We patrol power lines for a national grid operator, often from clearings and road ends without a runway.
We invite tenders for the airframe of a fixed-wing unmanned aircraft that takes off and lands vertically, delivered with controls, cruise drive, electronics and batteries.

1. 150 a year. The structure, without motors, electronics and batteries, should cost under €2,500 to make.
2. Span 2,930 mm and length 1,900 mm, within 10 mm; our flight approval names them.
3. Payload 6 kg, at a take-off mass of 23 kg. As delivered, 14.1 kg.
4. We fit our own propellers and four lift motors, so these aren't in the delivered mass. The motors are of 9010 size, run on 44.4 V, and have four M4 threads on a 40 mm circle, an MR60 plug and 610 mm propellers. The cruise propeller has three blades, 16 inches and an M8 bolt.
5. Cruise at 80 to 90 km/h for 1.5 hours.
6. At 23 kg it must stand 3.5 g in flight, a 3 g landing on rough grass, and any lift motor pulling 1.5 times its share.
7. It travels in a van: no piece over 1,450 mm long. Crews put it together with hand keys.
8. Batteries and payload are changed without tools.
9. If one battery fails, the control surfaces must keep working.
10. One stop, by hand on the ground or by radio, must cut every motor even when the autopilot hangs.
11. It must fly through a shower of rain.
12. The maker is a general light-aircraft and drone works. It has composite lay-up, machining, sheet and tube work, moulding, woodwork, printing and electronics assembly, and suppliers for castings, extrusions, fabrics and standard parts.

# The design

**What 23 kg asks of the frame**

The weight is 226 N. One lift motor at 1.5 times its share pulls 85 N. At 3.5 g the wing carries 790 N, of which an outer panel takes 245 N by area. A 3 g landing puts 340 N on each side of the gear.

Span is fixed, so chord sets the slow end of the speed range. A 347 mm root tapering to 240 mm gives 0.90 m². At a lift coefficient of 1.3 it stalls near 64 km/h. A constant 240 mm chord would stall near 72 km/h, too close to an 80 km/h cruise.

**Four rotors round one cruise propeller**

I weigh two layouts. A single tail boom behind the pod needs separate arms for the rotors, and it pushes the cruise propeller to the nose. Two booms carry the rotors and the tail together: the rotor axes are 1,212 mm apart anyway, and the fins stand a little further aft. The propeller then works behind the pod, between the booms.

The booms lie 448 mm from the centre. A 610 mm rotor reaches in to 143 mm, and the pod is 111 mm in half width, which leaves 32 mm. The motors sit 24 mm toward the wing from the middle of their seats, and stand on 30 mm spacers. The rear rotors then miss the fins by 28 mm. Light aircraft keep 25 mm, and a tail 10 mm further forward would leave only 18 mm. I keep the empty boom noses short, so that the overall length still holds.

**Where to cut it for the van**

A wing in two halves gives 1,465 mm pieces, over the limit. I use a 964 mm centre and two outer panels. With its joiner sticking out, a panel is about 1,280 mm long. The booms bolt to the centre wing just inside the joints, so the panels slide off without disturbing them.

The joiner is a 22 × 18 mm carbon tube. Its moment is 245 N × 0.43 m = 105 N·m, and 105,000 / 577 mm³ gives 182 MPa, a third of the roughly 570 MPa that woven carbon laminate stands in compression. One M5 locks each panel.

The booms are 1,833 mm long, so they part under the wing at 810 mm from the nose. Each half hangs on its own aluminium block with two M4. A 220 mm splice tube makes the boom one beam across the two hangers, 236 mm apart. A front rotor alone presses its hanger up with 85 × 795 / 236 = 286 N and pulls the other down with 201 N.

**Shells at €2,500 a structure**

There are 25 formed shells. Hand lay-up at 1.5 hours each and €45 an hour would take about €1,700 before material. Vacuum-formed ABS takes minutes, so I choose it: 1.4 mm for the pod, 1.1 mm elsewhere. It is heavier and much softer than laminate, and that costs mass elsewhere.

Forming wants shallow shells. Wing and tail split at their chord planes, pod and booms down their middles, with walls sloped by 0.026. The router trims the openings. Both booms use the same left and right shells, so eight boom shells need four shapes.

**Stiffness that ABS lacks**

Each boom has a 20 × 30 × 1.5 mm carbon box tube. At 85 N and 558 mm it sees 47 N·m, or 42 MPa, and bends nearly 4 mm at 100 GPa, counting the span between the hangers. Aluminium of the same section would add about 70% to the tube's mass. Plywood formers, nearly all threaded on the tube, hold the shells and the 4 mm aluminium motor plates.

The wing has a 4 mm plywood spar web between 10 × 1.5 mm carbon caps, 3 mm plywood ribs, and 6 mm foam webs that keep the skins from bulging. The wing's plywood and foam are cut flat by laser and need no tooling. Aluminium appears where a thread or a clamped joint needs it. The tips, fin roots and fin caps have compound shapes with pockets, plugs or cable ways, so they are printed in PA12, like the cap on the latch's knob.

**Pod, hatch and balance**

The pod hangs by four M5 on two 8 mm aluminium ribs, which hook over the spar and ring the joiner's sleeve, so the load doesn't peel a glue line. Batteries lie ahead of the payload. By estimate, the balance stays within 30 mm of the rotors' centre, empty or laden. The hatch has two slanted tongues in front and a spring latch behind. Straps and plugs are worked by hand.

**Landing on grass**

Two arched legs of 5 mm 7075 aluminium carry 12 mm tube skids. Laden, the aircraft balances no further aft than the rotors' centre, 233 mm behind the front leg, and the legs are 373 mm apart. A rear foot so takes up to 340 × 233 / 373 = 212 N at 204 mm from its bolt: 43.2 N·m on 144 mm³, or 300 MPa at the bolt hole, 60% of yield. Plywood plates, knees and a web spread this into the pod.

**Moving the surfaces**

At 90 km/h the air pressure is 383 Pa. I take a hinge coefficient of 0.3 for ailerons and rudders and 0.4 for the elevator.

- Aileron: 383 × 0.029 m² × 0.048 m × 0.3 = 0.16 N·m. Its 1.2 N·m servo, through a 24 mm horn on a 16 mm arm, holds 0.6 N·m at a third of stall.
- Elevator half: 0.06 N·m against 0.4 N·m held.
- Rudder: 0.03 N·m against 0.17 N·m held.

The surfaces are spruce wedges on aramid tape hinges, which have no play. The servos have steel gears. Each elevator half has its own servo. The elevator travels 30° up but 20° down, because the laden aircraft is nose-heavy.

The bought 6350 outrunner drives the cruise propeller directly on its own bearings. At a glide ratio of 12 and 67% efficiency, cruise takes about 665 W, or 30 A at 22.2 V. At 380 rpm/V that is 0.75 N·m against 1.5 N·m rated. Four pillars carry the motor on a 6 mm plywood firewall.

**Two supplies and one stop**

On four 610 mm discs, hover at 226 N takes 2.0 kW ideally and about 3.8 kW at 53% efficiency, or 85 A at 44.4 V: 21 A for each 80 A controller. Their fins stand in the airflow under the wing. A regulator board feeds servos and avionics from the cruise battery, or through a second diode from the lift batteries. The stop button and the radio's switched output open both power switches without the autopilot.

Power leads run along the pod's walls, clear of the payload, and those for the wing plug in just inside the hatch. Motor leads lie on top of the boom tubes, and servo leads beside them. Plugs at the wing joints and the stabilizer mate as the joints close.

**Building and servicing**

The pod's main frames, floor and firewall are bonded into one crutch, and the shells close on it. Wing and tail frames get their leads before their skins. In the field, the wing bolts to the pod, the booms and tail bolt under the wing, and the panels slide on last: 20 screws and three key sizes. With the batteries and payload out, the avionics tray comes out after two thumb screws and three plugs. Wing and elevator servos lie behind taped covers.

**Check against the brief**

1. Cost: not costed. Shared boom shells and flat laser-cut insides serve it. Formed shells would too, but point 3 gives them up.
2. Size: met, about 2,929 × 1,900 mm.
3. Mass: missed. I estimate 16.2 kg, to be weighed. With 2.4 kg of lift motors and propellers, 23 kg leaves 4.4 kg of payload. This is the price of ABS. The 25 shells, about 4 kg on 3.4 m², must become thin laminate of under half that, with glass over the antennas, to make up the 2.1 kg and the second regulator board of point 9; a trial shell must be weighed. Lay-up at €1,700 leaves €800 for all else, so whether €2,500 still covers the structure must be worked out. The strapped payload room is also only about 120 mm long, and the buyer must say whether the payload fits it.
4. Motors and propellers: met for bolt circle, plug and thread. Sixteen 7 × 30 mm aluminium spacers and sixteen M4 × 40 mm screws, 100 g in all, come in a bag with the aircraft, and crews put four of each under each lift motor; the model doesn't include them yet. A screw passes the 4 mm plate and the spacer, and holds 6 mm deep in the motor. The rotors' 28 mm to the fins is above the usual 25 mm.
5. Speed: to be tested. Endurance: missed. The 12 Ah battery gives 12 / 30 × 0.8 = 19 minutes. The 1.5 hours need a further 45 Ah battery in the payload's place, and its 5.5 kg would bring the take-off mass to 24.1 kg. At 14.1 kg delivered it would be 22.0 kg, but still without payload; with the 6 kg as well, at least 28.0 kg. Before release the buyer must settle whether the 1.5 hours apply with all 6 kg aboard: if so, a larger aircraft must be drawn. The 30 A must be measured in flight, since the 45 Ah leave one minute to spare, with nothing counted for the servos and avionics on the same supply. If the total is higher, the battery must grow.
6. Loads: to be tested. The sized metal and carbon parts have margin, but the bonds are unproven. The cruise propeller clears the ground by 60 mm, of which a 3 g landing may take 40 mm.
7. Transport and keys: met, longest piece about 1,280 mm.
8. Changes without tools: met, though a tall payload goes in only while the batteries are out.
9. Battery failure: to be tested. The regulator board itself remains a single point of failure. It must keep to the cruise battery, and a second board, fed by the lift batteries alone and joined to it through diodes, must keep autopilot and servos running when the first fails; its room on the tray must be checked. The model that follows has neither the laminate of point 3 nor this second board, and each of them holds up its release.
10. Stop: to be tested.
11. Rain: to be tested. Floors shut the tail's top openings. A rubber cover on each motor seat grips the motor's plug, where a bare slot would let water down to the socket. A shelf above the cooling inlets stops spray, which drips into the bilge and drains by a 6 mm hole on each side. A cap on the latch's knob covers its slot and slides with it. It stands 1 to 2 mm clear of the pod, so the test must look for water under the latch. The servos are bought unsealed, as a sealed make may be too thick for the fins. Before they go in, the maker seals their case seams and leads with silicone and their shafts with waterproof grease.
12. Maker: the listed trades and suppliers cover every part as drawn. The laminate of point 3 would add up to 150 × 25 × 1.5 = 5,625 hours of lay-up a year, and whether the works has them must be settled with it.

design.py (build123d, millimetres) builds the pieces and their assembly, and ends with product, the parts list, where each made piece names the folder of its shop programs. Part 1 of 4:

FILE: design.py
"""Twin-boom VTOL airframe of 2930 mm span. x runs aft, with the boom noses at 10, y to the right wing, z up."""
import math
from collections import defaultdict
from functools import cache
from typing import NamedTuple

from build123d import *


# ---------------------------------------------------------------- stock and fits
SKIN, POD_WALL, BOOM_WALL = 1.1, 1.4, 1.1
WEB, CRUSH, SEAM_TAPE = 6, 0.2, 25
GLUE, SEAM, PLAY, LOOSE = 0.18, 0.08, 0.1, 0.3  # bond line to a skin, half of that between two skins, slip fit, room a side in a cut slot
EDGE_GLUE = 0.13  # bond line where a plate meets a sloping skin along one edge, and a fillet fills the wedge
PLY, SPAR, PAD = 3, 4, 6  # plywood for ribs, spars and bolt plates
TRIM_R, BOOM_TRIM_R = 2.2, 3.6  # inside corners of trimmed openings
DRAFT, OVERRUN = 0.026, 1  # slope of a mould's walls; how far a half body runs past its parting
EDGE = 1.3  # half the thickness of a trailing edge
M3, M4, M5 = 3.4, 4.5, 5.5  # clearance holes
WASHER_M4, WASHER_M5 = (12, 4.3, 1), (15, 5.3, 1.2)  # ISO 7093, for heads that bear on plywood
BUSH, WEDGE_WASHER, GEAR_WASHER = (10, 5.3, PAD), (9, 5.2, 1.8), (10, 5.3, 1)  # a steel bush takes a bolt's clamping force through plywood

# ---------------------------------------------------------------- wing: x from the root leading edge, z from the chord
WING_X, WING_Z, INCIDENCE, DIHEDRAL = 647, 350, 2.5, 0.5
ROOT_CHORD, TIP_CHORD, THICK, CAMBER = 347, 240, 0.12, 0.04  # NACA 4412
CENTRE_HALF, JOINT_GAP, PANEL, TIP_SWEEP = 482, 1, 953, 32
TIP_RAKE, TIP_BEVEL, TIP_BLOCK = 0.073, 1.45, 928  # the tip is raked aft, and cut away from below by this much for each mm of depth
TIP_POCKETS = ((42, 63), (71, 88), (96, 121), (129, 152), (160, 184))  # lightening, between the spar and the webs
BOOM_Y = 448
NOTCH_X, NOTCH_Y = 60, 86.5  # the pod's tongue lies in this notch
SPAR_X, REAR_SPAR_X, CAP_W, CAP_T = 92, 297, 10, 1.5
JOINER, JOINER_D, JOINER_BORE, SLEEVE_D, JOINER_IN, PANEL_SLEEVE = (113, 14), 22, 18, 25, 295, 336
PIN, PIN_D, PIN_BORE, PIN_SLEEVE_D, PIN_SLEEVE = (238, 10), 10, 7, 12, 72
ROOT_RIB, BOOM_RIB = NOTCH_Y + PLY / 2, 2 * BOOM_Y - CENTRE_HALF + PLY / 2
CENTRE_RIBS = dict(root=ROOT_RIB, middle=(ROOT_RIB + BOOM_RIB) / 2, boom=BOOM_RIB, end=CENTRE_HALF - PLY / 2)
PANEL_RIBS = (PLY / 2, 70, 334, 600, 780)
CENTRE_WEBS = dict(nose=50, front=132, middle=174, rear=216, tail=256)
PANEL_WEBS = dict(nose=(0.15, 1, None), front=(0.39, 1, None), middle=(0.52, 1, None), inner=(0.65, 1, 2), outer=(0.65, 3, None), rear=(0.78, 1, 2))  # share of the chord, from a rib to a rib or the tip
LIFT_WAYS, SIGNAL_WAY, LOOM_Z, LOOM_RISE, LEAD_PITCH = dict(front=153, rear=195), 222, 5, 14, 5  # cable ways between the webs
PLUG_X, PLUG_Z, SOCKET_PLATE, SOCKET_PLATE_Z = 205, 13, (135, 230), 2  # the aileron's plug in the wing joint; the sockets over a boom
FRONT_PAD, REAR_PAD = (24, SPAR_X - SPAR / 2), (258, REAR_SPAR_X - SPAR / 2)
POD_BOLTS, POD_BOLT_Y, POD_RIB_T, POD_FOOT, SEAT_Z = (77, 276), 55, 8, 19, -14  # the pod hangs on two aluminium ribs, whose feet end at SEAT_Z
BOOM_BOLTS, BOOM_BOLT_Y, FOOT_T, FOOT_W, FOOT_NECK, FOOT_HEAD = dict(front=40, rear=276), 14.5, 10, 38, 18, 4  # two M4 to each half of a boom
TAP_DEPTH = 14
POST_D, POST_FLANGE_D, TRAY_POST_SIZE, GEAR_POST, GEAR_SPACER = 12, 18, (20, 2), (6, 2), 7  # tapped hard points: shank and flange
POST_ROOM = POST_FLANGE_D + 1  # the opening round a flange or spacer
LOCK_X, LOCK_Z, LOCK_W, LOCK_T, LOCK_OUT, LOCK_HOLE = 175, 16, 20, 4, 24, 11  # tab that locks an outer panel
AILERON_CHORD, AILERON_FROM, AILERON_LINK = 48, 339, 430

# ---------------------------------------------------------------- pod
# Control rows: x, half width, bottom, top, height of the widest line, fullness below and above, tumblehome
POD = ((55, 1, 238, 240, 239, 2, 2, 0), (55, 18, 216, 260, 239, 2, 2, 0), (80, 62, 196, 295, 241, 2.4, 2.1, 0),
       (150, 97, 172, 338, 246, 3.3, 2.5, 0), (270, 111, 172, 375, 252, 4, 2.6, 0), (390, 111, 172, 374, 258, 4.5, 2.6, 0),
       (510, 111, 172, 358, 262, 4.5, 2.5, 0), (600, 111, 172, 357, 263, 4.5, 2.7, 3), (680, 111, 172, 372, 263, 4.5, 2.7, 18),
       (780, 111, 172, 366, 263, 4.5, 3, 18), (890, 111, 172, 349, 263, 4.5, 4, 12), (980, 110, 172, 335, 263, 4, 5.5, 14),
       (1070, 95, 197, 337, 263, 3.4, 8, 20), (1122, 66, 211, 325, 263, 2.8, 5, 12), (1140, 28, 234, 292, 263, 2.2, 2.4, 0),
       (1140, 1, 262, 264, 263, 2, 2, 0))
BELLY_Z, THRUST_Z, COWL_X, COWL_END, OUTLET_D = 172, 263, 995, 1138, 50
VENT, VENT_D = (1120, 36, 298), 16
INLET, INLET_D = (152, 24), 25  # cooling air comes in under the chin and leaves by the cowl
BAFFLE_Z, BAFFLE_END, DRAIN, DRAIN_D = 205, 185, (435, 20), 6  # a shelf over the inlets, and a drain ahead of the front gear plate
HATCH_X, HATCH_Z, HATCH_SLOPE, HATCH_LONG, HATCH_GAP = 127, 277, 4, 426, 0.8
HATCH_FRONT, HATCH_REAR, HATCH_LIFT = 118, 50, 56  # slopes of its end cuts and of its way off, from the sill
RAIL, DECK, TONGUE_X, TONGUE_Y, TONGUE_W = 13, 70, 40, 48, 20  # sill and hatch frame
LATCH_X, LATCH_Z, LATCH_THROW, KEEPER_X = 593, 352, 11, 575
FRAMES = dict(nose=127, bay=701.5, rear=894.5)
FIREWALL_X, FLOOR_Z, TRAY_Z, WINDOW_Y, WINDOW_TOP = COWL_X - PAD / 2, 185, 205, 86, 300
TRAY_X, TRAY_HALF, TRAY_POST, TAB_HALF = 676, 85, (688, 45), 30  # the avionics tray is unplugged and drawn out through the bay
WALL_Y, WALL_Z, BRACKET_X, BRACKET_Z = 97, 226, 530, 266  # leads run along the walls, clear of payload and tray; the wing plugs in under the sill
PILLAR, PILLAR_AT, PUSHER_PCD = 65, 30, 30
COWL_SCREW, COWL_PIN, COWL_PIN_D, COWL_KEY = (55, 205), (88, 285), 6, (1095, 9)  # the cowl sits on two pins, and its screws are reached through its underside

# ---------------------------------------------------------------- landing gear
LEG_X, TRACK, LEG_T, LEG_R, LEG_TOP_W, LEG_FOOT_W = (499, 872), 476, 5, 125, 40, 28
GEAR_BOLT_Y, GEAR_PLATE_W, GEAR_PLATE_TOP = 34, 42, FLOOR_Z - PLY
GEAR_PLATE_FLAT, GEAR_PLATE_HALF, GEAR_PLATE_TIP, GEAR_PLATE_R = 56, 78, 1.5, 120  # its ends curve up with the belly
KNEE_X, KNEE_TOE, KNEE_TOP = (LEG_X[0] - 15, LEG_X[0] + 15), (68, FLOOR_Z + 2), (100, 206)  # two knees stand on each end of the front gear plate
LEG_TOP = GEAR_PLATE_TOP - PAD - GEAR_SPACER
SKID_D, SKID_WALL, SKID_END, SKID_RUN, SKID_R, SKID_RISE, SKID_NOSE = 12, 1.5, 985, 558, 100, 25, 24
CLAMP_W, CLAMP_TOP_W, CLAMP_T, CLAMP_R, CLAMP_TO, CLAMP_BOLTS = 24, 13, 15, 6, 24, (11, 19)  # heights from the skid's axis
CLAMP_SLIT = LEG_T + 0.6  # the collar grips the skid before its cheeks meet the leg
SKID_Z, FOOT_Z = CLAMP_T / 2, (CLAMP_T + SKID_D) / 2 + 0.3

# ---------------------------------------------------------------- booms: rows as for the pod
BOOM_Z = 297
BOOM = ((10, 1, 287, 289, 288, 2, 2, 0), (10, 8, 278, 299, 288, 2, 2, 0), (22, 20, 270, 317, 292, 2.2, 2.2, 0),
        (45, 27, 268, 330, 297, 2.5, 2.5, 0), *((x, 27, 268, 327, 297, 2.5, 2.5, 0) for x in (100, 200, 330, 460, 545, 595)),
        (635, 27, 268, 340, 297, 2.5, 3, 0), *((x, 27, 268, 352, 297, 2.5, 3.5, 0) for x in (680, 740, 820, 895, 950)),
        (990, 27, 268, 339, 297, 2.5, 3.2, 0), (1030, 27, 269, 329, 297, 2.5, 2.7, 0),
        *((x, 26, 269, 326, 297, 2.5, 2.5, 0) for x in (1100, 1200, 1330, 1460, 1580)), (1670, 25, 270, 325, 298, 2.5, 2.5, 0),
        (1750, 21, 278, 325, 302, 2.4, 2.5, 0), (1805, 14, 292, 324, 309, 2.2, 2.4, 0), (1834, 8, 305, 324, 315, 2, 2.2, 0),
        (1843, 4, 313, 323, 318, 2, 2, 0), (1843, 1, 317, 319, 318, 2, 2, 0))
ROTOR_X, ROTOR_SEAT_Z, ROTOR_SEAT, SLOT_L, SLOT_W = (102, 1362), 318, 86, 64, 18
# A 9010 motor stands on the motor plate on four spacers of 7 x 30, screwed from below. Its 610 mm rotor then turns at z = 386,
# 29 mm from the 16 inch three-blade pusher and 28 mm from the fin; the pusher clears the ground by 60 mm.
MOTOR_PCD, MOTOR_OFF, SEAT_HOLE, SEAT_KEY = 40, 24, 7.2, 8  # off toward the wing; the seat's holes are plugged flush until then
MOTOR_PLATE, MOTOR_PLATE_W, MOTOR_PLATE_T, MOTOR_TAB = 100, 38, 4, 24
BEAM, BEAM_WALL, BEAM_Z = (20, 30), 1.5, 291
SPLIT_X, SPLICE_L = 820, 220  # the booms come apart under the wing
HANGER, LEAD_WAY, SIDE_WAY = (-19, 26), (16, 6), (21.5, 297)  # bottom and top from the tube's axis; ways for the motor's leads on the tube and the servos' beside it
FORMER_X = dict(front=(350, 540), rear=(1150, 1520))
SOCKET_X, SOCKET_Z = (1690, 1750), 320.5  # opening for the fin root

# ---------------------------------------------------------------- tail
FIN_X, FIN_Z, LEAN, FIN_SWEEP, FIN_CHORD, FIN_THICK = 1655, 323, 17.5, 0.238, 190, 0.10
FIN_FROM, FIN_TO, FIN_SPAN, SPIGOT = 16, 260, 273, 8  # along the fin: skins from and to, the corner, a plug's depth
FIN_FLARE = ((313, 0, 1.55, 26), (320, 0, 1.5, 17), (326, 1, 1.22, 7), (332, 2.9, 1.05, 2))  # z, inward, thickness factor, lead
FLAP_CHORD, RUDDER_FROM, RUDDER_LINK, TAIL_SPAR_X = 34, 7, 106, 50
STAB_HALF, STAB_CHORD, STAB_THICK, STAB_INCIDENCE, END_RIB = 353, 174, 0.11, 2, 6
STAB_SCREWS, STAB_SCREW_Y, STAB_PLUG_X, ELEVATOR_LINK = (24, 82, 128), 367, 68, 157
STAB_POCKET, POCKET_LAP, ELEVATOR_GAP = ((-20, 12), 8), 4, 1.5  # the recesses over the elevator's two servos, and the gap between its halves

# ---------------------------------------------------------------- hinges and linkages: x aft of the hinge, z toward the hinged skin
HINGE_GAP, BEVEL, TAPE, TAPE_LEG, END_GAP = 0.5, 33, 0.15, 7, 2.5
ARM, AILERON_HORN, HORN_T, LINK_BASE = 16, 24, 2, 50
AILERON_THROW, RUDDER_THROW, ELEVATOR_THROW = (-20, 20), (-25, 25), (-30, 20)  # laden, the elevator needs more travel up than down
HORN_FOOT, HORN_FLOOR = 12, 1.2  # the horn's foot, and what its slot leaves of the surface
SERVO_Y, LUG, LUG_W, LUG_T, TRAY_RIM = 2.5, 3, 4.4, 1.5, 8  # arm to case, case to a lug's screw, the lug, the tray round the case
LINK_W, LINK_L, LINK_BALL, ROD_L = 4, 17, 5.2, 30
POCKET = (-23.5, 12), (-3.6, 23.4)  # in the fin, so that its servo passes straight through
SERVO_HATCH, SERVO_HATCH_AT, COVER_LAP = (25, 27), (-8, 16), 5  # half sizes of the openings under wing and stabilizer


class Servo(NamedTuple):
    """A flat servo with two lugs: the ends of its case along x, its height along the shaft, its thickness, and N m at stall."""
    name: str
    front: float
    rear: float
    high: float
    thick: float
    torque: float

    def lugs(self):
        return [(x, SERVO_Y + self.high / 2) for x in (self.front - LUG, self.rear + LUG)]

    def rib(self):
        return Pos(0, SERVO_Y + self.high + TRAY_RIM + PLY / 2, 0) * RIB


WING_SERVO, MINI_SERVO = Servo("Wing servo", -22.5, 7.5, 35, 10, 1.2), Servo("Mini servo", -17.5, 6, 16.8, 8, 0.5)

# ---------------------------------------------------------------- equipment
# The cruise pack lies on the two lift packs, and the payload behind them: empty or laden, it balances within 30 mm of the rotors' centre
LIFT_PACK, CRUISE_PACK, PACK_R, PACK_X, PAYLOAD_X = (170, 60, 55), (180, 72, 55), 3, 450, 615
PACK_STRAPS, PAYLOAD_STRAPS, STRAP_W, STRAP_T = (400, 465), (575, 645), 20, 1.5
PACK_PLUG, PACK_SOCKET, PACK_SOCKET_X, FUSE_HOLDER, FUSE_AT = (11, 21, 20), 10, 300, (50, 20, 18), (260, 60)
AWG8, AWG12, SERVO_CORE = 6.5, 4.5, 1.2  # silicone leads, over their sheaths
SERVO_PLUG, SERVO_PLUG_L, PLUG_NOSE, PLUG_L = (9, 5), 9, 5, 12
MOTOR_PLUG, MOTOR_SOCKET_BASE, MOTOR_SOCKET_X = (22, 8), (16, 5.5), -15  # MR60
SOCKET_ROOM, MOTOR_SEAL = 1.5, (35, 21, 1)  # room round this socket in the boom's seat, and the rubber that covers it
POWER_PLUG, POWER_PLUG_L, SIGNAL_PLUG, TRAY_PLUG, SIGNAL_AT, TRAY_PLUG_X = (16, 16), 22, (7, 13), (10, 30), (694, 68), 682
LIFT_ESC, ESC_TOP, ESC_LUG, ESC_SCREWS = (35, 84, 19), 11.5, (9, 2), ((-12, -47), (12, 47))  # the lift controllers' fins stand out of the centre wing's underside
BOARD, BOARD_AT, BOARD_HOLES, BOARD_T, SPACER = (130, 52), (803, -58), (60, 21), 1.6, 6
BOARD_PADS, WIRE_PITCH, WIRE_HOLE = dict(supply=(-60, 8), standby=(-60, -8), avionics=(-15.5, 20), right=(60, 8), left=(60, -8)), 4.8, 1.45
CHIN, CHIN_HOLE, CHIN_SHANK = (205, 30), 25, 16  # stop button on the right and airspeed probe on the left, in the floor and out through the belly


# ================================================================ frames
def sin(a):
    return math.sin(math.radians(a))


def cos(a):
    return math.cos(math.radians(a))


def tan(a):
    return math.tan(math.radians(a))


def spot(frame, x=0, y=0, z=0):
    """A point of a frame, in the frame's parent."""
    return (frame * Pos(x, y, z)).position


def way(frame, x=0, y=0, z=0):
    return (spot(frame, x, y, z) - frame.position).normalized()


RIB, ACROSS = Location(Plane.XZ), Location(Plane.YZ)  # a flat piece that stands along the chord, or across it
WING = Pos(WING_X, 0, WING_Z) * Rot(0, INCIDENCE, 0)
PANEL_IN_WING = Pos(0, CENTRE_HALF + JOINT_GAP, 0) * Rot(DIHEDRAL, 0, 0)
HATCH = Pos(HATCH_X, 0, HATCH_Z) * Rot(0, -HATCH_SLOPE, 0)
FIN = Pos(FIN_X, -BOOM_Y, FIN_Z) * Rot(90 - LEAN, 0, 0)  # the left one: y up the fin, z outward
STAB = Pos(FIN_X + FIN_SPAN * FIN_SWEEP, 0, FIN_Z + FIN_SPAN * cos(LEAN)) * Rot(0, STAB_INCIDENCE, 0)


def wing_x(x, z=SEAT_Z):
    """Where the upright plane at x crosses the level z of the wing's frame."""
    return (x - WING_X - z * sin(INCIDENCE)) / cos(INCIDENCE)


# ================================================================ aerofoils
@cache
def foil(chord, thick, camber=0, wall=0, last=1, count=20, bed=0):
    """Points round a NACA four-digit section, from the trailing edge along the underside; wall moves them inward,
    and bed lifts a wing's flat underside further, for a thicker bond line."""
    end = min(last, 1 - wall / chord)

    def point(u):
        s = end * (1 - math.cos(u * math.pi / 2))
        half = 5 * thick * chord * (0.2969 * s**0.5 - 0.126 * s - 0.3516 * s**2 + 0.2843 * s**3 - 0.1036 * s**4) + EDGE * s
        arch = camber * chord * (1 - ((s - 0.4) / (0.4 if s < 0.4 else 0.6)) ** 2)
        return Vector(s * chord, arch + math.copysign(half, u))

    points = []
    for k in range(-count, count + 1):
        along = (point(k / count + 1e-4) - point(k / count - 1e-4)).normalized()
        inside = point(k / count) + Vector(along.Y, -along.X) * (wall + (bed * min(1, (2 * k / count) ** 2) if camber and k < 0 else 0))
        points.append((inside.X, inside.Y))
    return tuple(points)


def foil_wire(points):
    points = [Vector(p) for p in points]
    return Wire([Edge.make_spline(points, parameters=list(range(len(points)))), Edge.make_line(points[-1], points[0])])


def panel_foil(y, wall=0, **more):
    chord = ROOT_CHORD + (TIP_CHORD - ROOT_CHORD) * y / PANEL
    return [(x + TIP_SWEEP * y / PANEL, z) for x, z in foil(chord, THICK, CAMBER, wall, **more)]


def centre_foil(y, wall=0, **more):
    return panel_foil(0, wall, **more)


def fin_foil(y, wall=0, **more):
    return [(x + FIN_SWEEP * y, z) for x, z in foil(FIN_CHORD, FIN_THICK, 0, wall, **more)]


def stab_foil(y, wall=0, **more):
    return foil(STAB_CHORD, STAB_THICK, 0, wall, **more)


SPANS = {centre_foil: (-CENTRE_HALF, CENTRE_HALF), panel_foil: (0, PANEL + 35), fin_foil: (FIN_FROM, FIN_TO), stab_foil: (PLAY - STAB_HALF, STAB_HALF - PLAY)}
ROOM, INSIDE = SKIN + GLUE, dict(last=0.96, bed=0.25)  # ribs and spars keep this far from the outside, and end short of the trailing edge


@cache
def aerofoil(section, wall=0):
    """The solid of a flying surface, or the room inside it; it runs on past both ends."""
    (start, end), past = SPANS[section], 15 + wall
    more = INSIDE if wall > SKIN else {}
    inner = (start / 2, 0, end / 2) if section is centre_foil else ()
    return Solid.make_loft([foil_wire([(x, y, z) for x, z in section(y, wall, **more)]) for y in (start - past, *inner, end + past)], ruled=not inner)


def heights(section, y, *xs, wall=0):
    """The lower and the upper surface, where they are closest among the places xs."""
    points = section(y, wall, count=100)

    def at(x, run):
        return next(a[1] + (b[1] - a[1]) * (x - a[0]) / (b[0] - a[0]) for a, b in zip(run, run[1:]) if b[0] >= x)

    return max(at(x, points[100::-1]) for x in xs), min(at(x, points[100:]) for x in xs)


def rib_face(section, y):
    return Face(foil_wire(section(y, ROOM, **INSIDE)))


# ================================================================ streamlined bodies
def blend(rows, u):
    """The row at u on a smooth curve that the control rows steer."""
    rows = [[2 * a - b for a, b in zip(rows[0], rows[1])], *rows, [2 * a - b for a, b in zip(rows[-1], rows[-2])]]
    k = max(0, min(int(u), len(rows) - 4))
    t = u - k
    weights = (1 - t) ** 3, 3 * t**3 - 6 * t * t + 4, -3 * t**3 + 3 * t * t + 3 * t + 1, t**3
    return [sum(w * v for w, v in zip(weights, column)) / 6 for column in zip(*rows[k:k + 4])]


def hull_point(rows, u, angle):
    x, half, bottom, top, mid, below, above, tumble = blend(rows, u)
    power, high = (above, top - mid) if angle > 0 else (below, mid - bottom)
    radius = (abs(cos(angle)) ** power + abs(sin(angle)) ** power) ** (-1 / power)
    out, up = radius * cos(angle), radius * sin(angle)
    y = (half + OVERRUN - tumble * max(up, 0) ** 2 * (3 - 2 * up)) * out - OVERRUN
    return Vector(x, y, mid + up * (high - DRAFT * y))


@cache
def hull(rows, wall=0):
    """The right half of a streamlined body, or of the room inside it."""
    steps, turn = (3, 9) if rows is POD else (2, 15)
    stations = [k / steps for k in range(steps * (len(rows) - 1) + 1)]
    if rows is BOOM:  # the tail's tip is solid
        stations = [*stations[:-3], stations[-1] - 0.75] if wall else [*stations[:-2], stations[-1]]
    wires = []
    for u in stations:
        points = []
        for angle in range(-90, 91, turn):
            p, inward = hull_point(rows, u, angle), 0.01 if angle < 0 else -0.01
            normal = ((hull_point(rows, u, angle + inward) - p) / inward).cross(hull_point(rows, u + 0.001, angle) - p).normalized()
            p -= normal * wall
            points.append(Vector(p.X, -OVERRUN - wall / 10 if abs(angle) == 90 else p.Y, p.Z))
        if u in (stations[0], stations[-1]):
            points = [Vector(points[90 // turn].X, p.Y, p.Z) for p in points]
        wires.append(foil_wire(points))
    return Solid.make_loft(wires)


def block(x0, x1, y0, y1, z0, z1):
    return Solid.make_box(x1 - x0, y1 - y0, z1 - z0, Plane((x0, y0, z0)))


def patch(x0, x1, y0, y1, r=0):
    """A rectangle by its edges, with rounded corners."""
    return outline(((x0, y0), (x1, y0), (x1, y1), (x0, y1)), r)


def outline(points, r=0):
    face = Face(Wire.make_polygon(points))
    face = face if face.normal_at().Z > 0 else Face(Wire.make_polygon(points[::-1]))
    return face.fillet_2d(r, face.vertices()) if r else face


def disc(x, y, d):
    return Face(Wire.make_circle(d / 2, Plane((x, y, 0))))


def prism(face, frame, start, end):
    return Solid.extrude(frame * Pos(0, 0, start) * face, way(frame, z=1) * (end - start))


def slice_of(body, frame, thickness):
    """The smaller of the two outlines that a plate in this frame cuts from a body."""
    cuts = [Pos(0, 0, -z) * frame.inverse() * body.intersect(frame * Pos(0, 0, z) * patch(-2500, 2500, -2500, 2500)).faces()[0] for z in (-thickness / 2, thickness / 2)]
    return min(cuts, key=lambda f: f.area)


@cache
def whole(rows, wall):
    """Both halves of a streamlined body."""
    half = hull(rows, wall).intersect(block(-10, 2000, 0, 200, 0, 500)).solids()[0]
    return half.fuse(half.mirror(Plane.XZ)).solids()[0]


def pod_slice(frame, thickness, gap=GLUE):
    return slice_of(whole(POD, POD_WALL + gap), frame, thickness)


def boom_slice(frame, thickness):
    return slice_of(whole(BOOM, BOOM_WALL + GLUE), frame, thickness)


def plate(face, thickness, within=None, plus=(), less=()):
    """A flat piece about its middle plane: an outline, cut to size, with its tabs and openings."""
    with BuildPart() as piece:
        with BuildSketch(Plane.XY.offset(-thickness / 2)):
            add(face)
            if within:
                add(within, mode=Mode.INTERSECT)
            for tab in plus:
                add(tab)
            for opening in less:
                add(opening, mode=Mode.SUBTRACT)
        extrude(amount=thickness)
    return piece.part


def mirrored(part):
    with BuildPart() as piece:
        add(part.mirror(Plane.XZ))
    return piece.part


def under_wing(start, end, gap, r=TRIM_R):
    """The side view of all that lies above the wing's underside, between two places on its chord."""
    xs = [start + (end - start) * (k / 24) ** 1.5 for k in range(25)]
    line = [Vector(x, heights(centre_foil, 0, min(x, ROOT_CHORD - 0.1))[0] - gap) for x in xs]
    corners = [line[-1], Vector(end, 45), Vector(start, 45), line[0]]
    face = Face(Wire([Edge.make_spline(line), *(Edge.make_line(a, b) for a, b in zip(corners, corners[1:]))]))
    return Pos(WING_X, WING_Z) * Rot(0, 0, -INCIDENCE) * face.fillet_2d(r, face.vertices())


# ================================================================ hinge lines
class Flap:
    """A control surface: its hinge frame stands on the hinged skin, at the linkage."""

    def __init__(self, section, chord, link_y, servo_z, horn, unit):
        self.section, self.chord, self.link_y, self.horn, self.unit = section, chord, link_y, horn, unit
        self.slope = (section(100)[0][0] - section(0)[0][0]) / 100
        self.sweep = math.degrees(math.atan(self.slope))
        self.low, self.top = heights(section, link_y, self.x(link_y))
        self.frame = Pos(self.x(link_y), link_y, self.top) * Rot(0, 0, -self.sweep)
        self.servo = self.frame * Pos(-LINK_BASE, 0, servo_z - self.top)

    def x(self, y):
        return self.section(y)[0][0] - self.chord

    def profile(self):
        """Its wedge: the nose is bevelled away from the hinge."""
        wide, deep = self.chord * cos(self.sweep), self.top - self.low
        heel = HINGE_GAP + deep * tan(BEVEL)
        under = heights(self.section, self.link_y, self.x(self.link_y) + heel)[0] - self.top
        return ((HINGE_GAP, 0), (HINGE_GAP - under * tan(BEVEL), under), (wide, -self.top - EDGE), (wide, -self.top + EDGE))

    def slot(self):
        """Where the horn's foot starts and ends, and the floor that it stands on."""
        nose, heel, _, over = self.profile()
        start, end = heel[0] + 4, heel[0] + 4 + HORN_FOOT
        return start, end, over[1] * (end + 1 - nose[0]) / (over[0] - nose[0]) - HORN_FLOOR

    def along(self, y):
        """How far along the hinge the station y lies."""
        return (y - self.link_y) / cos(self.sweep)

    def cut_out(self, start, end):
        """What the skins lose to it."""
        x0, x1 = (self.x(y) - HINGE_GAP / cos(self.sweep) for y in (start, end))
        return outline(((x0, start), (x0 + self.chord + 9, start), (x1 + self.chord + 9, end), (x1, end)), TRIM_R)

    def pocket(self):
        """The opening over its servo; its ends lean with the hinge."""
        at, ((x0, x1), (y0, y1)) = spot(self.servo), POCKET
        return outline([(at.X + x + self.slope * y, at.Y + y) for x, y in ((x0, y0), (x1, y0), (x1, y1), (x0, y1))], TRIM_R)

    def spar_frame(self):
        return self.frame * Pos(-HINGE_GAP - PLY / 2, 0, -self.top) * ACROSS


AILERON = Flap(panel_foil, AILERON_CHORD, AILERON_LINK, 6, -AILERON_HORN, WING_SERVO)
RUDDER = Flap(fin_foil, FLAP_CHORD, RUDDER_LINK, 0, -ARM, MINI_SERVO)
ELEVATOR = Flap(stab_foil, FLAP_CHORD, ELEVATOR_LINK, 0, -ARM, WING_SERVO)


def flap(surface, start, end):
    """A control surface between two cutting planes, slotted for its horn."""
    with BuildPart() as piece:
        with BuildSketch(Plane.XZ):
            add(outline(surface.profile()))
        extrude(amount=700, both=True)
        split(bisect_by=start, keep=Keep.TOP)
        split(bisect_by=end, keep=Keep.BOTTOM)
        x0, x1, floor = surface.slot()
        with BuildSketch(Plane.XY.offset(floor)):
            with Locations(((x0 + x1) / 2, 0)):
                SlotCenterToCenter(HORN_FOOT, HORN_T + 2 * PLAY)
        extrude(amount=surface.horn, mode=Mode.SUBTRACT)
    return piece.part


def end_plane(surface, y, normal=(0, 1, 0), x=0):
    """A plane of the parent surface, in the hinge frame."""
    into = surface.frame.inverse()
    return Plane(spot(into, x, y), z_dir=way(into, *normal))


TIP_NORMAL = (TIP_RAKE, 1, -TIP_BEVEL)
FLAP_ENDS = {AILERON: (end_plane(AILERON, AILERON_FROM), end_plane(AILERON, PANEL, TIP_NORMAL, TIP_SWEEP)),
             RUDDER: (end_plane(RUDDER, RUDDER_FROM), end_plane(RUDDER, FIN_TO - END_GAP)),
             ELEVATOR: (end_plane(ELEVATOR, ELEVATOR_GAP / 2), end_plane(ELEVATOR, STAB_HALF - END_GAP))}


# ================================================================ skins
def skin(section, side, openings):
    """The upper (1) or lower (-1) skin of a flying surface."""
    start, end = SPANS[section]
    aft = ELEVATOR.x(0) - HINGE_GAP if section is stab_foil else 400
    with BuildPart() as piece:
        add(aerofoil(section))
        add(aerofoil(section, SKIN), mode=Mode.SUBTRACT)
        add(block(-10, aft, start, end, *sorted((side * SEAM, side * 50))), mode=Mode.INTERSECT)
        for opening in openings:
            add(prism(opening, Pos(), -20, 40), mode=Mode.SUBTRACT)
    return piece.part


def controller_y(part):
    """The rear rotor's controller lies in the inner bay, the front one's in the outer."""
    return (CENTRE_RIBS["middle"] + CENTRE_RIBS["root" if part == "rear" else "boom"]) / 2


def window(x, y, long, wide, r=0):
    """A rectangle by its middle."""
    return patch(x - long / 2, x + long / 2, y - wide / 2, y + wide / 2, r)


def centre_openings(side):
    openings = [patch(-9, NOTCH_X + (side < 0) * PLY / 2, -NOTCH_Y, NOTCH_Y, TRIM_R)]  # deeper below, to clear the saddle's corners
    if side < 0:  # feet, controllers, sockets and the loom
        for s in (1, -1):
            openings += [window(x, s * POD_BOLT_Y, POD_FOOT + 4, POD_RIB_T + 4, TRIM_R) for x in POD_BOLTS]
            openings += [window(x, s * BOOM_Y, FOOT_T + 6, FOOT_W + 6, 3) for x in BOOM_BOLTS.values()]
            openings += [window(x, s * controller_y(part), LIFT_ESC[0] + 1, LIFT_ESC[1] + 2 * ESC_LUG[0] + 2, 3) for part, x in LIFT_WAYS.items()]
            openings.append(patch(LIFT_WAYS["front"] - 7, SIGNAL_WAY + 7, s * BOOM_Y - 14, s * BOOM_Y + 14, 5))
        openings += [window(x, 0, 4 * LEAD_PITCH, 4 * LOOM_RISE, 5) for x in (*LIFT_WAYS.values(), SIGNAL_WAY + 4)]
    return openings


def tip_opening(side):
    """What lies beyond the line where the tip's bevel meets a skin."""
    points = panel_foil(PANEL)[20::side]
    line = [Vector(x, PANEL - TIP_RAKE * (x - TIP_SWEEP) + TIP_BEVEL * z) for x, z in points]
    line[0] -= (1, 0)  # it runs out through the leading edge
    corners = [line[-1], line[-1] + (9, 0), Vector(line[-1].X + 9, PANEL + 45), Vector(line[0].X - 9, PANEL + 45), line[0] - (9, 0), line[0]]
    edges = [Edge.make_spline(line, parameters=list(range(len(line)))), *(Edge.make_line(a, b) for a, b in zip(corners, corners[1:]))]
    return Face(Wire(edges))


def servo_hatch(servo, side=1):
    centre, (x, y) = spot(servo, *SERVO_HATCH_AT), SERVO_HATCH
    return patch(centre.X - x, centre.X + x, side * centre.Y - y, side * centre.Y + y, 4)


def panel_openings(side):
    openings = [tip_opening(side), AILERON.cut_out(AILERON_FROM - END_GAP, PANEL + 40)]
    if side < 0:  # servo hatch and lock screw
        openings += [servo_hatch(AILERON.servo), disc(LOCK_X, LOCK_OUT - 9, LOCK_HOLE)]
    return openings


def fin_openings(side):
    return [RUDDER.cut_out(FIN_FROM - 9, FIN_TO + 9), *([RUDDER.pocket()] if side < 0 else [])]


def stab_openings(side):
    x, ((x0, x1), half) = spot(ELEVATOR.servo).X, STAB_POCKET
    if side > 0:
        return [patch(x + x0, x + x1, s * ELEVATOR_LINK - half, s * ELEVATOR_LINK + half, TRIM_R) for s in (1, -1)]
    return [servo_hatch(ELEVATOR.servo, s) for s in (1, -1)]


@cache
def make_centre_upper_skin():
    return skin(centre_foil, 1, centre_openings(1))


@cache
def make_centre_lower_skin():
    return skin(centre_foil, -1, centre_openings(-1))


@cache
def make_panel_upper_skin_right():
    return skin(panel_foil, 1, panel_openings(1))


@cache
def make_panel_lower_skin_right():
    return skin(panel_foil, -1, panel_openings(-1))


@cache
def make_fin_outer_skin_left():
    return skin(fin_foil, 1, fin_openings(1))


@cache
def make_fin_inner_skin_left():
    return skin(fin_foil, -1, fin_openings(-1))


@cache
def make_stabilizer_upper_skin():
    return skin(stab_foil, 1, stab_openings(1))


@cache
def make_stabilizer_lower_skin():
    return skin(stab_foil, -1, stab_openings(-1))


def make_panel_upper_skin_left():
    return mirrored(make_panel_upper_skin_right())


def make_panel_lower_skin_left():
    return mirrored(make_panel_lower_skin_right())


def make_fin_outer_skin_right():
    return mirrored(make_fin_outer_skin_left())


def make_fin_inner_skin_right():
    return mirrored(make_fin_inner_skin_left())


# ================================================================ pod, hatch and cowl shells
@cache
def pod_body(wall=0):
    """The right half of the pod with its tongue, which has the wing's own nose."""
    end = NOTCH_Y - 0.8 - wall
    sections = [foil_wire([(x, y, z) for x, z in centre_foil(0, wall - DRAFT * (end + wall - y), last=0.25)]) for y in (-OVERRUN - wall / 10, end)]
    body = hull(POD, wall).fuse(WING * Solid.make_loft(sections, ruled=True)).solids()[0]
    crease = [edge for edge in body.edges() if min(edge.bounding_box().size.X, edge.bounding_box().size.Y) > NOTCH_X]
    return body.fillet(0.8 + 0.9 * wall, crease)


def hatch_side_view(grow, r=0):
    """The hatch seen from the side, in its own frame."""
    high, front, rear = 110, -grow * (1 / sin(HATCH_FRONT) + 1 / tan(HATCH_FRONT)), HATCH_LONG + grow * tan(HATCH_REAR / 2)
    return outline(((front, -grow), (rear, -grow), (rear + high / tan(HATCH_REAR), high - grow), (front + high / tan(HATCH_FRONT), high - grow)), r)


def pod_openings():
    """Side views of the hatch opening and the wing saddle."""
    return [Pos(HATCH_X, HATCH_Z) * Rot(0, 0, HATCH_SLOPE) * hatch_side_view(HATCH_GAP, TRIM_R), under_wing(NOTCH_X - 1, ROOT_CHORD + 18, 0.6)]


def latch_slot():
    return patch(LATCH_X + 1, LATCH_X + LATCH_THROW + 7, -2.4, 2.4, TRIM_R)


def belly_holes():
    """Mouth, direction and diameter: the gear's spacers, stop button or airspeed probe, an air inlet, a drain, and a key's way to the wing bolts"""
    holes = [(Vector(x, GEAR_BOLT_Y, BELLY_Z), Vector(0, 0, 1), POST_ROOM) for x in LEG_X]
    holes.append((Vector(*CHIN, BELLY_Z), Vector(0, 0, 1), CHIN_HOLE))
    holes.append((Vector(*INLET, BELLY_Z + 2), Vector(0, 0, 1), INLET_D))
    holes.append((Vector(*DRAIN, BELLY_Z), Vector(0, 0, 1), DRAIN_D))
    return holes + [(spot(WING, x, POD_BOLT_Y, BELLY_Z - WING_Z + x * tan(INCIDENCE)), way(WING, z=1), 12) for x in POD_BOLTS]


def bore(at, along, d, depth):
    return Solid.make_cylinder(d / 2, depth + 3, Plane(at - along * 3, z_dir=along))


@cache
def make_pod_half_right():
    with BuildPart() as piece:
        add(pod_body())
        add(pod_body(POD_WALL), mode=Mode.SUBTRACT)
        add(block(0, COWL_X, SEAM, 150, 0, 500), mode=Mode.INTERSECT)
        for opening in pod_openings():
            add(prism(opening, RIB, -150, 10), mode=Mode.SUBTRACT)
        add(prism(latch_slot(), Pos(), LATCH_Z, LATCH_Z + 30), mode=Mode.SUBTRACT)
        for at, along, d in belly_holes():
            add(bore(at, along, d, 12), mode=Mode.SUBTRACT)
    return piece.part


def cowl_holes():
    """Mouth, direction, diameter and depth: a vent, the outlet round the propeller hub, and a key's way to a cowl screw."""
    along, (key_x, key_d) = Vector(-1, -0.5, -0.5).normalized(), COWL_KEY
    return [(Vector(VENT) - along * 12, along, VENT_D, 22), (Vector(COWL_END, 0, THRUST_Z), Vector(-1, 0, 0), OUTLET_D, 10),
            (Vector(key_x, *COWL_SCREW), Vector(-1, 0, 0), key_d, 50)]


@cache
def make_cowl_half_right():
    with BuildPart() as piece:
        add(hull(POD))
        add(hull(POD, POD_WALL), mode=Mode.SUBTRACT)
        add(block(COWL_X + 3 * SEAM, COWL_END, SEAM, 150, 0, 500), mode=Mode.INTERSECT)
        for hole in cowl_holes():
            add(bore(*hole), mode=Mode.SUBTRACT)
    return piece.part


@cache
def make_hatch():
    with BuildPart() as piece:
        add(HATCH.inverse() * whole(POD, 0))
        add(HATCH.inverse() * whole(POD, POD_WALL), mode=Mode.SUBTRACT)
        add(prism(hatch_side_view(0), RIB, -150, 150), mode=Mode.INTERSECT)
    return piece.part


def make_pod_half_left():
    return mirrored(make_pod_half_right())


def make_cowl_half_left():
    return mirrored(make_cowl_half_right())


# ================================================================ boom shells
def rotor_seat(x, wall):
    """The flat that a lift motor stands on, sunk into the boom; it is crowned by its draft"""
    wires = []
    for y in (-3, 33):
        grow = wall + DRAFT * y
        half, z = ROTOR_SEAT / 2 + grow * tan(30), ROTOR_SEAT_Z - grow
        side = outline(((x - half, z), (x + half, z), (x + half + 20 * tan(30), z + 20), (x - half - 20 * tan(30), z + 20)))
        wires.append((Pos(0, y, 0) * RIB * side.fillet_2d(1 + wall, side.vertices().sort_by(Axis.Y)[:2])).outer_wire())
    return Solid.make_loft(wires, ruled=True)


@cache
def boom_body(wall=0):
    return hull(BOOM, wall).cut(*(rotor_seat(x, wall) for x in ROTOR_X)).solids()[0]


BOOM_PARTS = dict(front=(-5, SPLIT_X - 2 * SEAM), rear=(SPLIT_X + 2 * SEAM, 1850))


def hanger_frame(part):
    """On the carbon tube's axis, square to the wing."""
    x = BOOM_BOLTS[part]
    return WING * Pos(x, 0, (BEAM_Z - WING_Z + x * sin(INCIDENCE)) / cos(INCIDENCE))


def boom_openings(part):
    """Side views of the saddle, the opening under the hanger, and the fin root's socket"""
    foot = spot(hanger_frame(part), z=HANGER[0])
    openings = [under_wing(1, ROOT_CHORD + 3, 0.6, BOOM_TRIM_R), patch(foot.X - FOOT_T / 2 - 3, foot.X + FOOT_T / 2 + 3, 260, foot.Z + 5, BOOM_TRIM_R)]
    return openings + [patch(SOCKET_X[0] - 4, SOCKET_X[1] + 4, SOCKET_Z, SOCKET_Z + 14, BOOM_TRIM_R)] * (part == "rear")


MOTOR_HOLES = [(MOTOR_OFF + MOTOR_PCD / 2 * cos(a), MOTOR_PCD / 2 * sin(a)) for a in range(45, 360, 90)]


def seat_frame(part, z=0):
    """At a lift motor's seat, with x toward the wing."""
    return Pos(ROTOR_X[part == "rear"], 0, z) * Rot(0, 0, 180 * (part == "rear"))


def seat_holes(part):
    """Mouth, direction, diameter and depth: the motor's spacers from above, and its screws from below"""
    places = [p for p in (spot(seat_frame(part), *at) for at in MOTOR_HOLES) if p.Y > 0]
    return [*((p + (0, 0, ROTOR_SEAT_Z), Vector(0, 0, -1), SEAT_HOLE, 4) for p in places), *((p + (0, 0, 270), Vector(0, 0, 1), SEAT_KEY, 8) for p in places)]


def rotor_slot():
    return window(0, 0, SLOT_L, SLOT_W, SLOT_W / 2 - 1)


def boom_half(part):
    with BuildPart() as piece:
        add(boom_body())
        add(boom_body(BOOM_WALL), mode=Mode.SUBTRACT)
        add(block(*BOOM_PARTS[part], SEAM, 50, 0, 500), mode=Mode.INTERSECT)
        for opening in boom_openings(part):
            add(prism(opening, RIB, -50, 10), mode=Mode.SUBTRACT)
        socket = window(MOTOR_SOCKET_X, 0, MOTOR_PLUG[0] + 2 * SOCKET_ROOM, MOTOR_PLUG[1] + 2 * SOCKET_ROOM, BOOM_TRIM_R)
        add(prism(socket, seat_frame(part), BOOM_Z, BOOM_Z + 40), mode=Mode.SUBTRACT)
        for hole in seat_holes(part):
            add(bore(*hole), mode=Mode.SUBTRACT)
    return piece.part


@cache
def make_front_boom_half_right():
    return boom_half("front")


@cache
def make_rear_boom_half_right():
    return boom_half("rear")


@cache
def make_front_boom_half_left():
    return mirrored(make_front_boom_half_right())


@cache
def make_rear_boom_half_left():
    return mirrored(make_rear_boom_half_right())


@cache
def make_tip_block_right():
    bevel = Plane((TIP_SWEEP, PANEL, 0), z_dir=TIP_NORMAL)
    with BuildPart() as piece:
        add(aerofoil(panel_foil, ROOM))
        add(block(0, AILERON.x(PANEL + 15) - HINGE_GAP, TIP_BLOCK, PANEL + 40, -20, 40), mode=Mode.INTERSECT)
        split(bisect_by=bevel, keep=Keep.BOTTOM)
        for pocket in windows(panel_foil, PANEL + 20, *TIP_POCKETS, rim=1.5):
            add(prism(pocket, RIB, -PANEL - 40, 1 - TIP_BLOCK).split(bevel.offset(-2), Keep.BOTTOM), mode=Mode.SUBTRACT)
    return piece.part


def fin_wire(y, wall=0):
    return foil_wire([(x, y, z) for x, z in fin_foil(y, wall, last=0.96 if wall else 1)])


def fin_spigot(start, end):
    """A plug inside the fin's skins, between its nose and its rear spar."""
    plug = Solid.make_loft([fin_wire(y, ROOM) for y in (start, end)], ruled=True)
    return plug.cut(RUDDER.frame * block(-HINGE_GAP - PLY - PLAY, 90, -300, 300, -30, 30), fin_spar_room()).solids()


def fin_spar_frame():
    return Pos(TAIL_SPAR_X, 0, 0) * Rot(0, 0, -RUDDER.sweep) * ACROSS


def fin_spar_room():
    return fin_spar_frame() * block(-20, 320, -20, 20, -SPAR / 2 - PLAY, SPAR / 2 + PLAY)


FIN_LOOM_X = 68  # the leads rise behind the fin's spar


@cache
def make_fin_root_left():
    """The blend from boom to fin, with a tongue down into the boom. Its frame is the boom's."""
    fin = Pos(0, BOOM_Y, 0) * FIN
    wires = []
    for z, inward, swell, lead in FIN_FLARE:
        start = FIN_X + (z - FIN_Z) / cos(LEAN) * FIN_SWEEP - lead
        wires.append(foil_wire([(start + x * (1 + lead / FIN_CHORD), inward - w * swell / cos(LEAN), z) for x, w in fin_foil(0)]))
    with BuildPart() as piece:
        add(Solid.make_loft([*wires, fin * fin_wire(FIN_FROM - 2 * SEAM)]))
        add(Pos(0, 0, 2 * SEAM) * whole(BOOM, 0), mode=Mode.SUBTRACT)
        add(block(*SOCKET_X, -6, 6, BOOM_Z - 10, FIN_Z + 4))
        add(fin * RUDDER.frame * block(-HINGE_GAP, 90, -300, 300, -40, 40), mode=Mode.SUBTRACT)
        add([fin * plug for plug in fin_spigot(FIN_FROM - 1, FIN_FROM + SPIGOT)])
        add(block(SOCKET_X[0] - 1, SOCKET_X[1] - 8, -4.2, 4.2, BOOM_Z - 6, BOOM_Z + 18), mode=Mode.SUBTRACT)  # cable way
        add(prism(patch(FIN_LOOM_X - 9, FIN_LOOM_X + 14, -4.5, 4.5, 3), fin * RIB, -FIN_FROM - SPIGOT - 1, 12), mode=Mode.SUBTRACT)
    return piece.part


@cache
def make_fin_cap_left():
    """The mitred corner between fin and stabilizer. Its frame is the stabilizer's."""
    fin = STAB.inverse() * FIN
    corner, rise = spot(fin, 0, FIN_SPAN).Y, tan((90 - LEAN) / 2)
    section = foil(FIN_CHORD, FIN_THICK)
    wires = [fin * fin_wire(FIN_TO + 2 * SEAM), foil_wire([(x, corner - z * rise, z) for x, z in section]), foil_wire([(x, -STAB_HALF, z) for x, z in section])]
    with BuildPart() as piece:
        add(Solid.make_loft(wires, ruled=True))
        add([fin * plug for plug in fin_spigot(FIN_TO - SPIGOT, FIN_TO + 1)])
        for x in STAB_SCREWS:
            add(prism(disc(x, 0, M3), RIB, STAB_HALF - 1, STAB_SCREW_Y), mode=Mode.SUBTRACT)
            add(prism(disc(x, 0, 6.2), RIB, STAB_SCREW_Y, STAB_SCREW_Y + 20), mode=Mode.SUBTRACT)
        add(prism(servo_plug_hole(STAB_PLUG_X, 0), RIB, STAB_HALF - 1, STAB_HALF + 15), mode=Mode.SUBTRACT)
        x = FIN_LOOM_X + FIN_SWEEP * (FIN_SPAN - 10)
        add(prism(patch(x - 7, x + 6, -4, 3.5, 2), fin * RIB, -FIN_SPAN - 1, SPIGOT + 1 - FIN_TO), mode=Mode.SUBTRACT)  # cable way
    return piece.part


def servo_plug_hole(x, z):
    return patch(x - SERVO_PLUG[0] / 2 - PLAY, x + SERVO_PLUG[0] / 2 + PLAY, z - SERVO_PLUG[1] / 2 - PLAY, z + SERVO_PLUG[1] / 2 + PLAY)


def make_tip_block_left():
    return mirrored(make_tip_block_right())


def make_fin_root_right():
    return mirrored(make_fin_root_left())


def make_fin_cap_right():
    return mirrored(make_fin_cap_left())


# ================================================================ control surfaces
@cache
def make_aileron_right():
    return flap(AILERON, *FLAP_ENDS[AILERON])


@cache
def make_rudder_left():
    return flap(RUDDER, *FLAP_ENDS[RUDDER])


@cache
def make_elevator_right():
    return flap(ELEVATOR, *FLAP_ENDS[ELEVATOR])


def make_elevator_left():
    return mirrored(make_elevator_right())


def make_aileron_left():
    return mirrored(make_aileron_right())


def make_rudder_right():
    return mirrored(make_rudder_left())


# ================================================================ landing gear
LEG_FLAT = TRACK / 2 - LEG_R  # half of the level part
LEG_ARC = LEG_R * math.pi / 2
LEG_DROP = LEG_TOP - LEG_T / 2 - LEG_R - FOOT_Z  # the upright foot

@cache
def make_leg():
    """An arch about its top face."""
    taper = (LEG_TOP_W - LEG_FOOT_W) / LEG_ARC
    with BuildPart() as piece:
        for angle in range(0, 91, 15):
            with BuildSketch(Plane((0, LEG_FLAT + LEG_R * sin(angle), LEG_R * (cos(angle) - 1) - LEG_T / 2), x_dir=(1, 0, 0), z_dir=(0, cos(angle), -sin(angle)))):
                Rectangle(LEG_TOP_W - taper * LEG_ARC * angle / 90, LEG_T)
        loft()
        add(block(-LEG_TOP_W / 2, LEG_TOP_W / 2, 0, LEG_FLAT, -LEG_T, 0))
        add(block(-LEG_FOOT_W / 2, LEG_FOOT_W / 2, (TRACK - LEG_T) / 2, (TRACK + LEG_T) / 2, FOOT_Z - LEG_TOP, FOOT_Z + LEG_DROP - LEG_TOP))
        with Locations((0, GEAR_BOLT_Y, 0)):
            Hole(M5 / 2, LEG_T + 1)
        with BuildSketch(Plane.XZ):
            with Locations([(0, SKID_Z + z - LEG_TOP) for z in CLAMP_BOLTS]):
                Circle(M3 / 2)
        extrude(amount=-TRACK, mode=Mode.SUBTRACT)
        mirror(about=Plane.XZ)
    return piece.part


@cache
def make_skid():
    with BuildPart() as piece:
        with BuildLine(Plane.XZ):
            run = Line((0, 0), (-SKID_RUN, 0))
            bend = JernArc((-SKID_RUN, 0), (-1, 0), SKID_R, -SKID_RISE)
            x, z = -SKID_RUN - SKID_R * sin(SKID_RISE), SKID_R * (1 - cos(SKID_RISE))
            Line((x, z), (x - SKID_NOSE * cos(SKID_RISE), z + SKID_NOSE * sin(SKID_RISE)))
        with BuildSketch(Plane.YZ):
            Circle(SKID_D / 2)
            Circle(SKID_D / 2 - SKID_WALL, mode=Mode.SUBTRACT)
        sweep()
    return piece.part


def clamp_outline():
    half, top = CLAMP_W / 2, CLAMP_TOP_W / 2
    return outline(((-half, -SKID_Z), (half, -SKID_Z), (half, 8), (top, CLAMP_TO), (-top, CLAMP_TO), (-half, 8)))


@cache
def make_skid_clamp():
    """A slit collar about the skid's axis; the leg's foot stands in the slit."""
    with BuildPart() as piece:
        with BuildSketch(Plane.XZ.offset(-CLAMP_T / 2)):
            add(clamp_outline())
            with Locations([(0, z) for z in CLAMP_BOLTS]):
                Circle(M3 / 2, mode=Mode.SUBTRACT)
        extrude(amount=CLAMP_T)
        fillet(piece.edges().filter_by(Axis.X).group_by(Axis.Z)[0], CLAMP_R)
        Cylinder(SKID_D / 2, 2 * CLAMP_W, rotation=(0, 90, 0), mode=Mode.SUBTRACT)
        Box(2 * CLAMP_W, CLAMP_SLIT, 2 * CLAMP_TO, align=(Align.CENTER, Align.CENTER, Align.MIN), mode=Mode.SUBTRACT)
    return piece.part


# ================================================================ wing structure
def rings(face_list, d):
    return [disc(x, y, d) for x, y in face_list]


def cap_heights(section, y):
    """The outer faces of the main spar's caps."""
    return heights(section, y, SPAR_X - CAP_W / 2, SPAR_X + CAP_W / 2, wall=ROOM)


def spar_ends(section):
    return (PLY - CENTRE_HALF, CENTRE_HALF - PLY) if section is centre_foil else (PLY, TIP_BLOCK)


def spar_depth(section, y):
    """Bottom and top of the main spar's web, which tapers evenly."""
    start, end = spar_ends(section)
    low, top = (a + (b - a) * (y - start) / (end - start) for a, b in zip(cap_heights(section, start), cap_heights(section, end)))
    return low + CAP_T, top - CAP_T


def main_spar(section, ribs):
    """The web between two carbon caps, slotted from above for its ribs, given by place and thickness."""
    start, end = spar_ends(section)
    (low0, top0), (low1, top1) = spar_depth(section, start), spar_depth(section, end)
    slots = [patch(y - thick / 2 - PLAY, y + thick / 2 + PLAY, sum(spar_depth(section, y)) / 2, 50) for y, thick in ribs]
    return plate(outline(((start, low0), (end, low1), (end, top1), (start, top0))), SPAR, less=slots)


def spar_slot(section, y):
    """A rib's slot for the web, from below, and its notches for the caps."""
    low, top = spar_depth(section, y)
    web, cap = SPAR / 2 + PLAY, CAP_W / 2 + PLAY
    return [patch(SPAR_X - web, SPAR_X + web, -20, (low + top) / 2), patch(SPAR_X - cap, SPAR_X + cap, -20, low + PLAY), patch(SPAR_X - cap, SPAR_X + cap, top - PLAY, 50)]


def windows(section, y, *spans, rim=5):
    """Lightening windows in a rib."""
    found = []
    for x0, x1 in spans:
        (low0, top0), (low1, top1) = (heights(section, y, x, wall=ROOM + rim) for x in (x0, x1))
        found.append(outline(((x0, low0), (x1, low1), (x1, top1), (x0, top0)), 3))
    return found


def lock_slot(play, drop=0):
    return patch(LOCK_X - LOCK_W / 2 - play, LOCK_X + LOCK_W / 2 + play, LOCK_Z - drop - play, LOCK_Z - drop + LOCK_T + play)


def cable_windows(rim=5):
    """One between each pair of the webs behind the spar."""
    webs = list(CENTRE_WEBS.values())[1:]
    return windows(centre_foil, 0, *((a + WEB / 2, b - WEB / 2) for a, b in zip(webs, webs[1:])), rim=rim)


def centre_rib(*openings):
    less = [*spar_slot(centre_foil, 0), disc(*JOINER, SLEEVE_D + 2 * PLAY), *openings]
    return plate(rib_face(centre_foil, 0), PLY, patch(-1, REAR_SPAR_X - SPAR / 2, -20, 50), less=less)


@cache
def make_centre_rib():
    """A bar across its two front windows takes the ends of the controllers' trays."""
    return centre_rib(*(opening - patch(0, CENTRE_WEBS["rear"], ESC_TOP - 1, ESC_TOP + PLY + 2) for opening in cable_windows()))


@cache
def make_boom_rib():
    ways = [window(x, LOOM_Z, 3 * LEAD_PITCH + 2, 7, 3) for x in LIFT_WAYS.values()]
    return centre_rib(disc(*PIN, PIN_SLEEVE_D + 2 * PLAY), lock_slot(PLAY), *ways, disc(SIGNAL_WAY, LOOM_Z, 6))


@cache
def pod_rib_blank():
    feet = [patch(x - POD_FOOT / 2, x + POD_FOOT / 2, SEAT_Z, 2) for x in POD_BOLTS]
    less = [*spar_slot(centre_foil, 0), disc(*JOINER, SLEEVE_D + 2 * PLAY), *cable_windows(4), patch(68, 85, 8, 23, 3)]
    return plate(rib_face(centre_foil, 0), POD_RIB_T, patch(NOTCH_X + PLY, REAR_SPAR_X - SPAR / 2, -20, 50), feet, less)


def drilled_up(blank, mouths, d, depth):
    """A flat piece with holes drilled into its lower edge."""
    with BuildPart() as piece:
        add(blank)
        for x, y in mouths:
            add(bore(Vector(x, y), Vector(0, 1, 0), d, depth), mode=Mode.SUBTRACT)
    return piece.part


POD_RIB_HOLES = [(x, SEAT_Z) for x in POD_BOLTS]


@cache
def make_pod_rib():
    """It hooks over the spar and rings the carbon sleeve, so that no glue line is peeled; its two feet are tapped M5 for the pod."""
    return drilled_up(pod_rib_blank(), POD_RIB_HOLES, 5, TAP_DEPTH)


@cache
def make_centre_end_rib():
    less = [disc(*JOINER, SLEEVE_D + 2 * PLAY), disc(*PIN, PIN_SLEEVE_D + 2 * PLAY), lock_slot(PLAY), servo_plug_hole(PLUG_X, PLUG_Z)]
    return plate(rib_face(centre_foil, 0), PLY, patch(-1, ROOT_CHORD - 18, -20, 50), less=less)
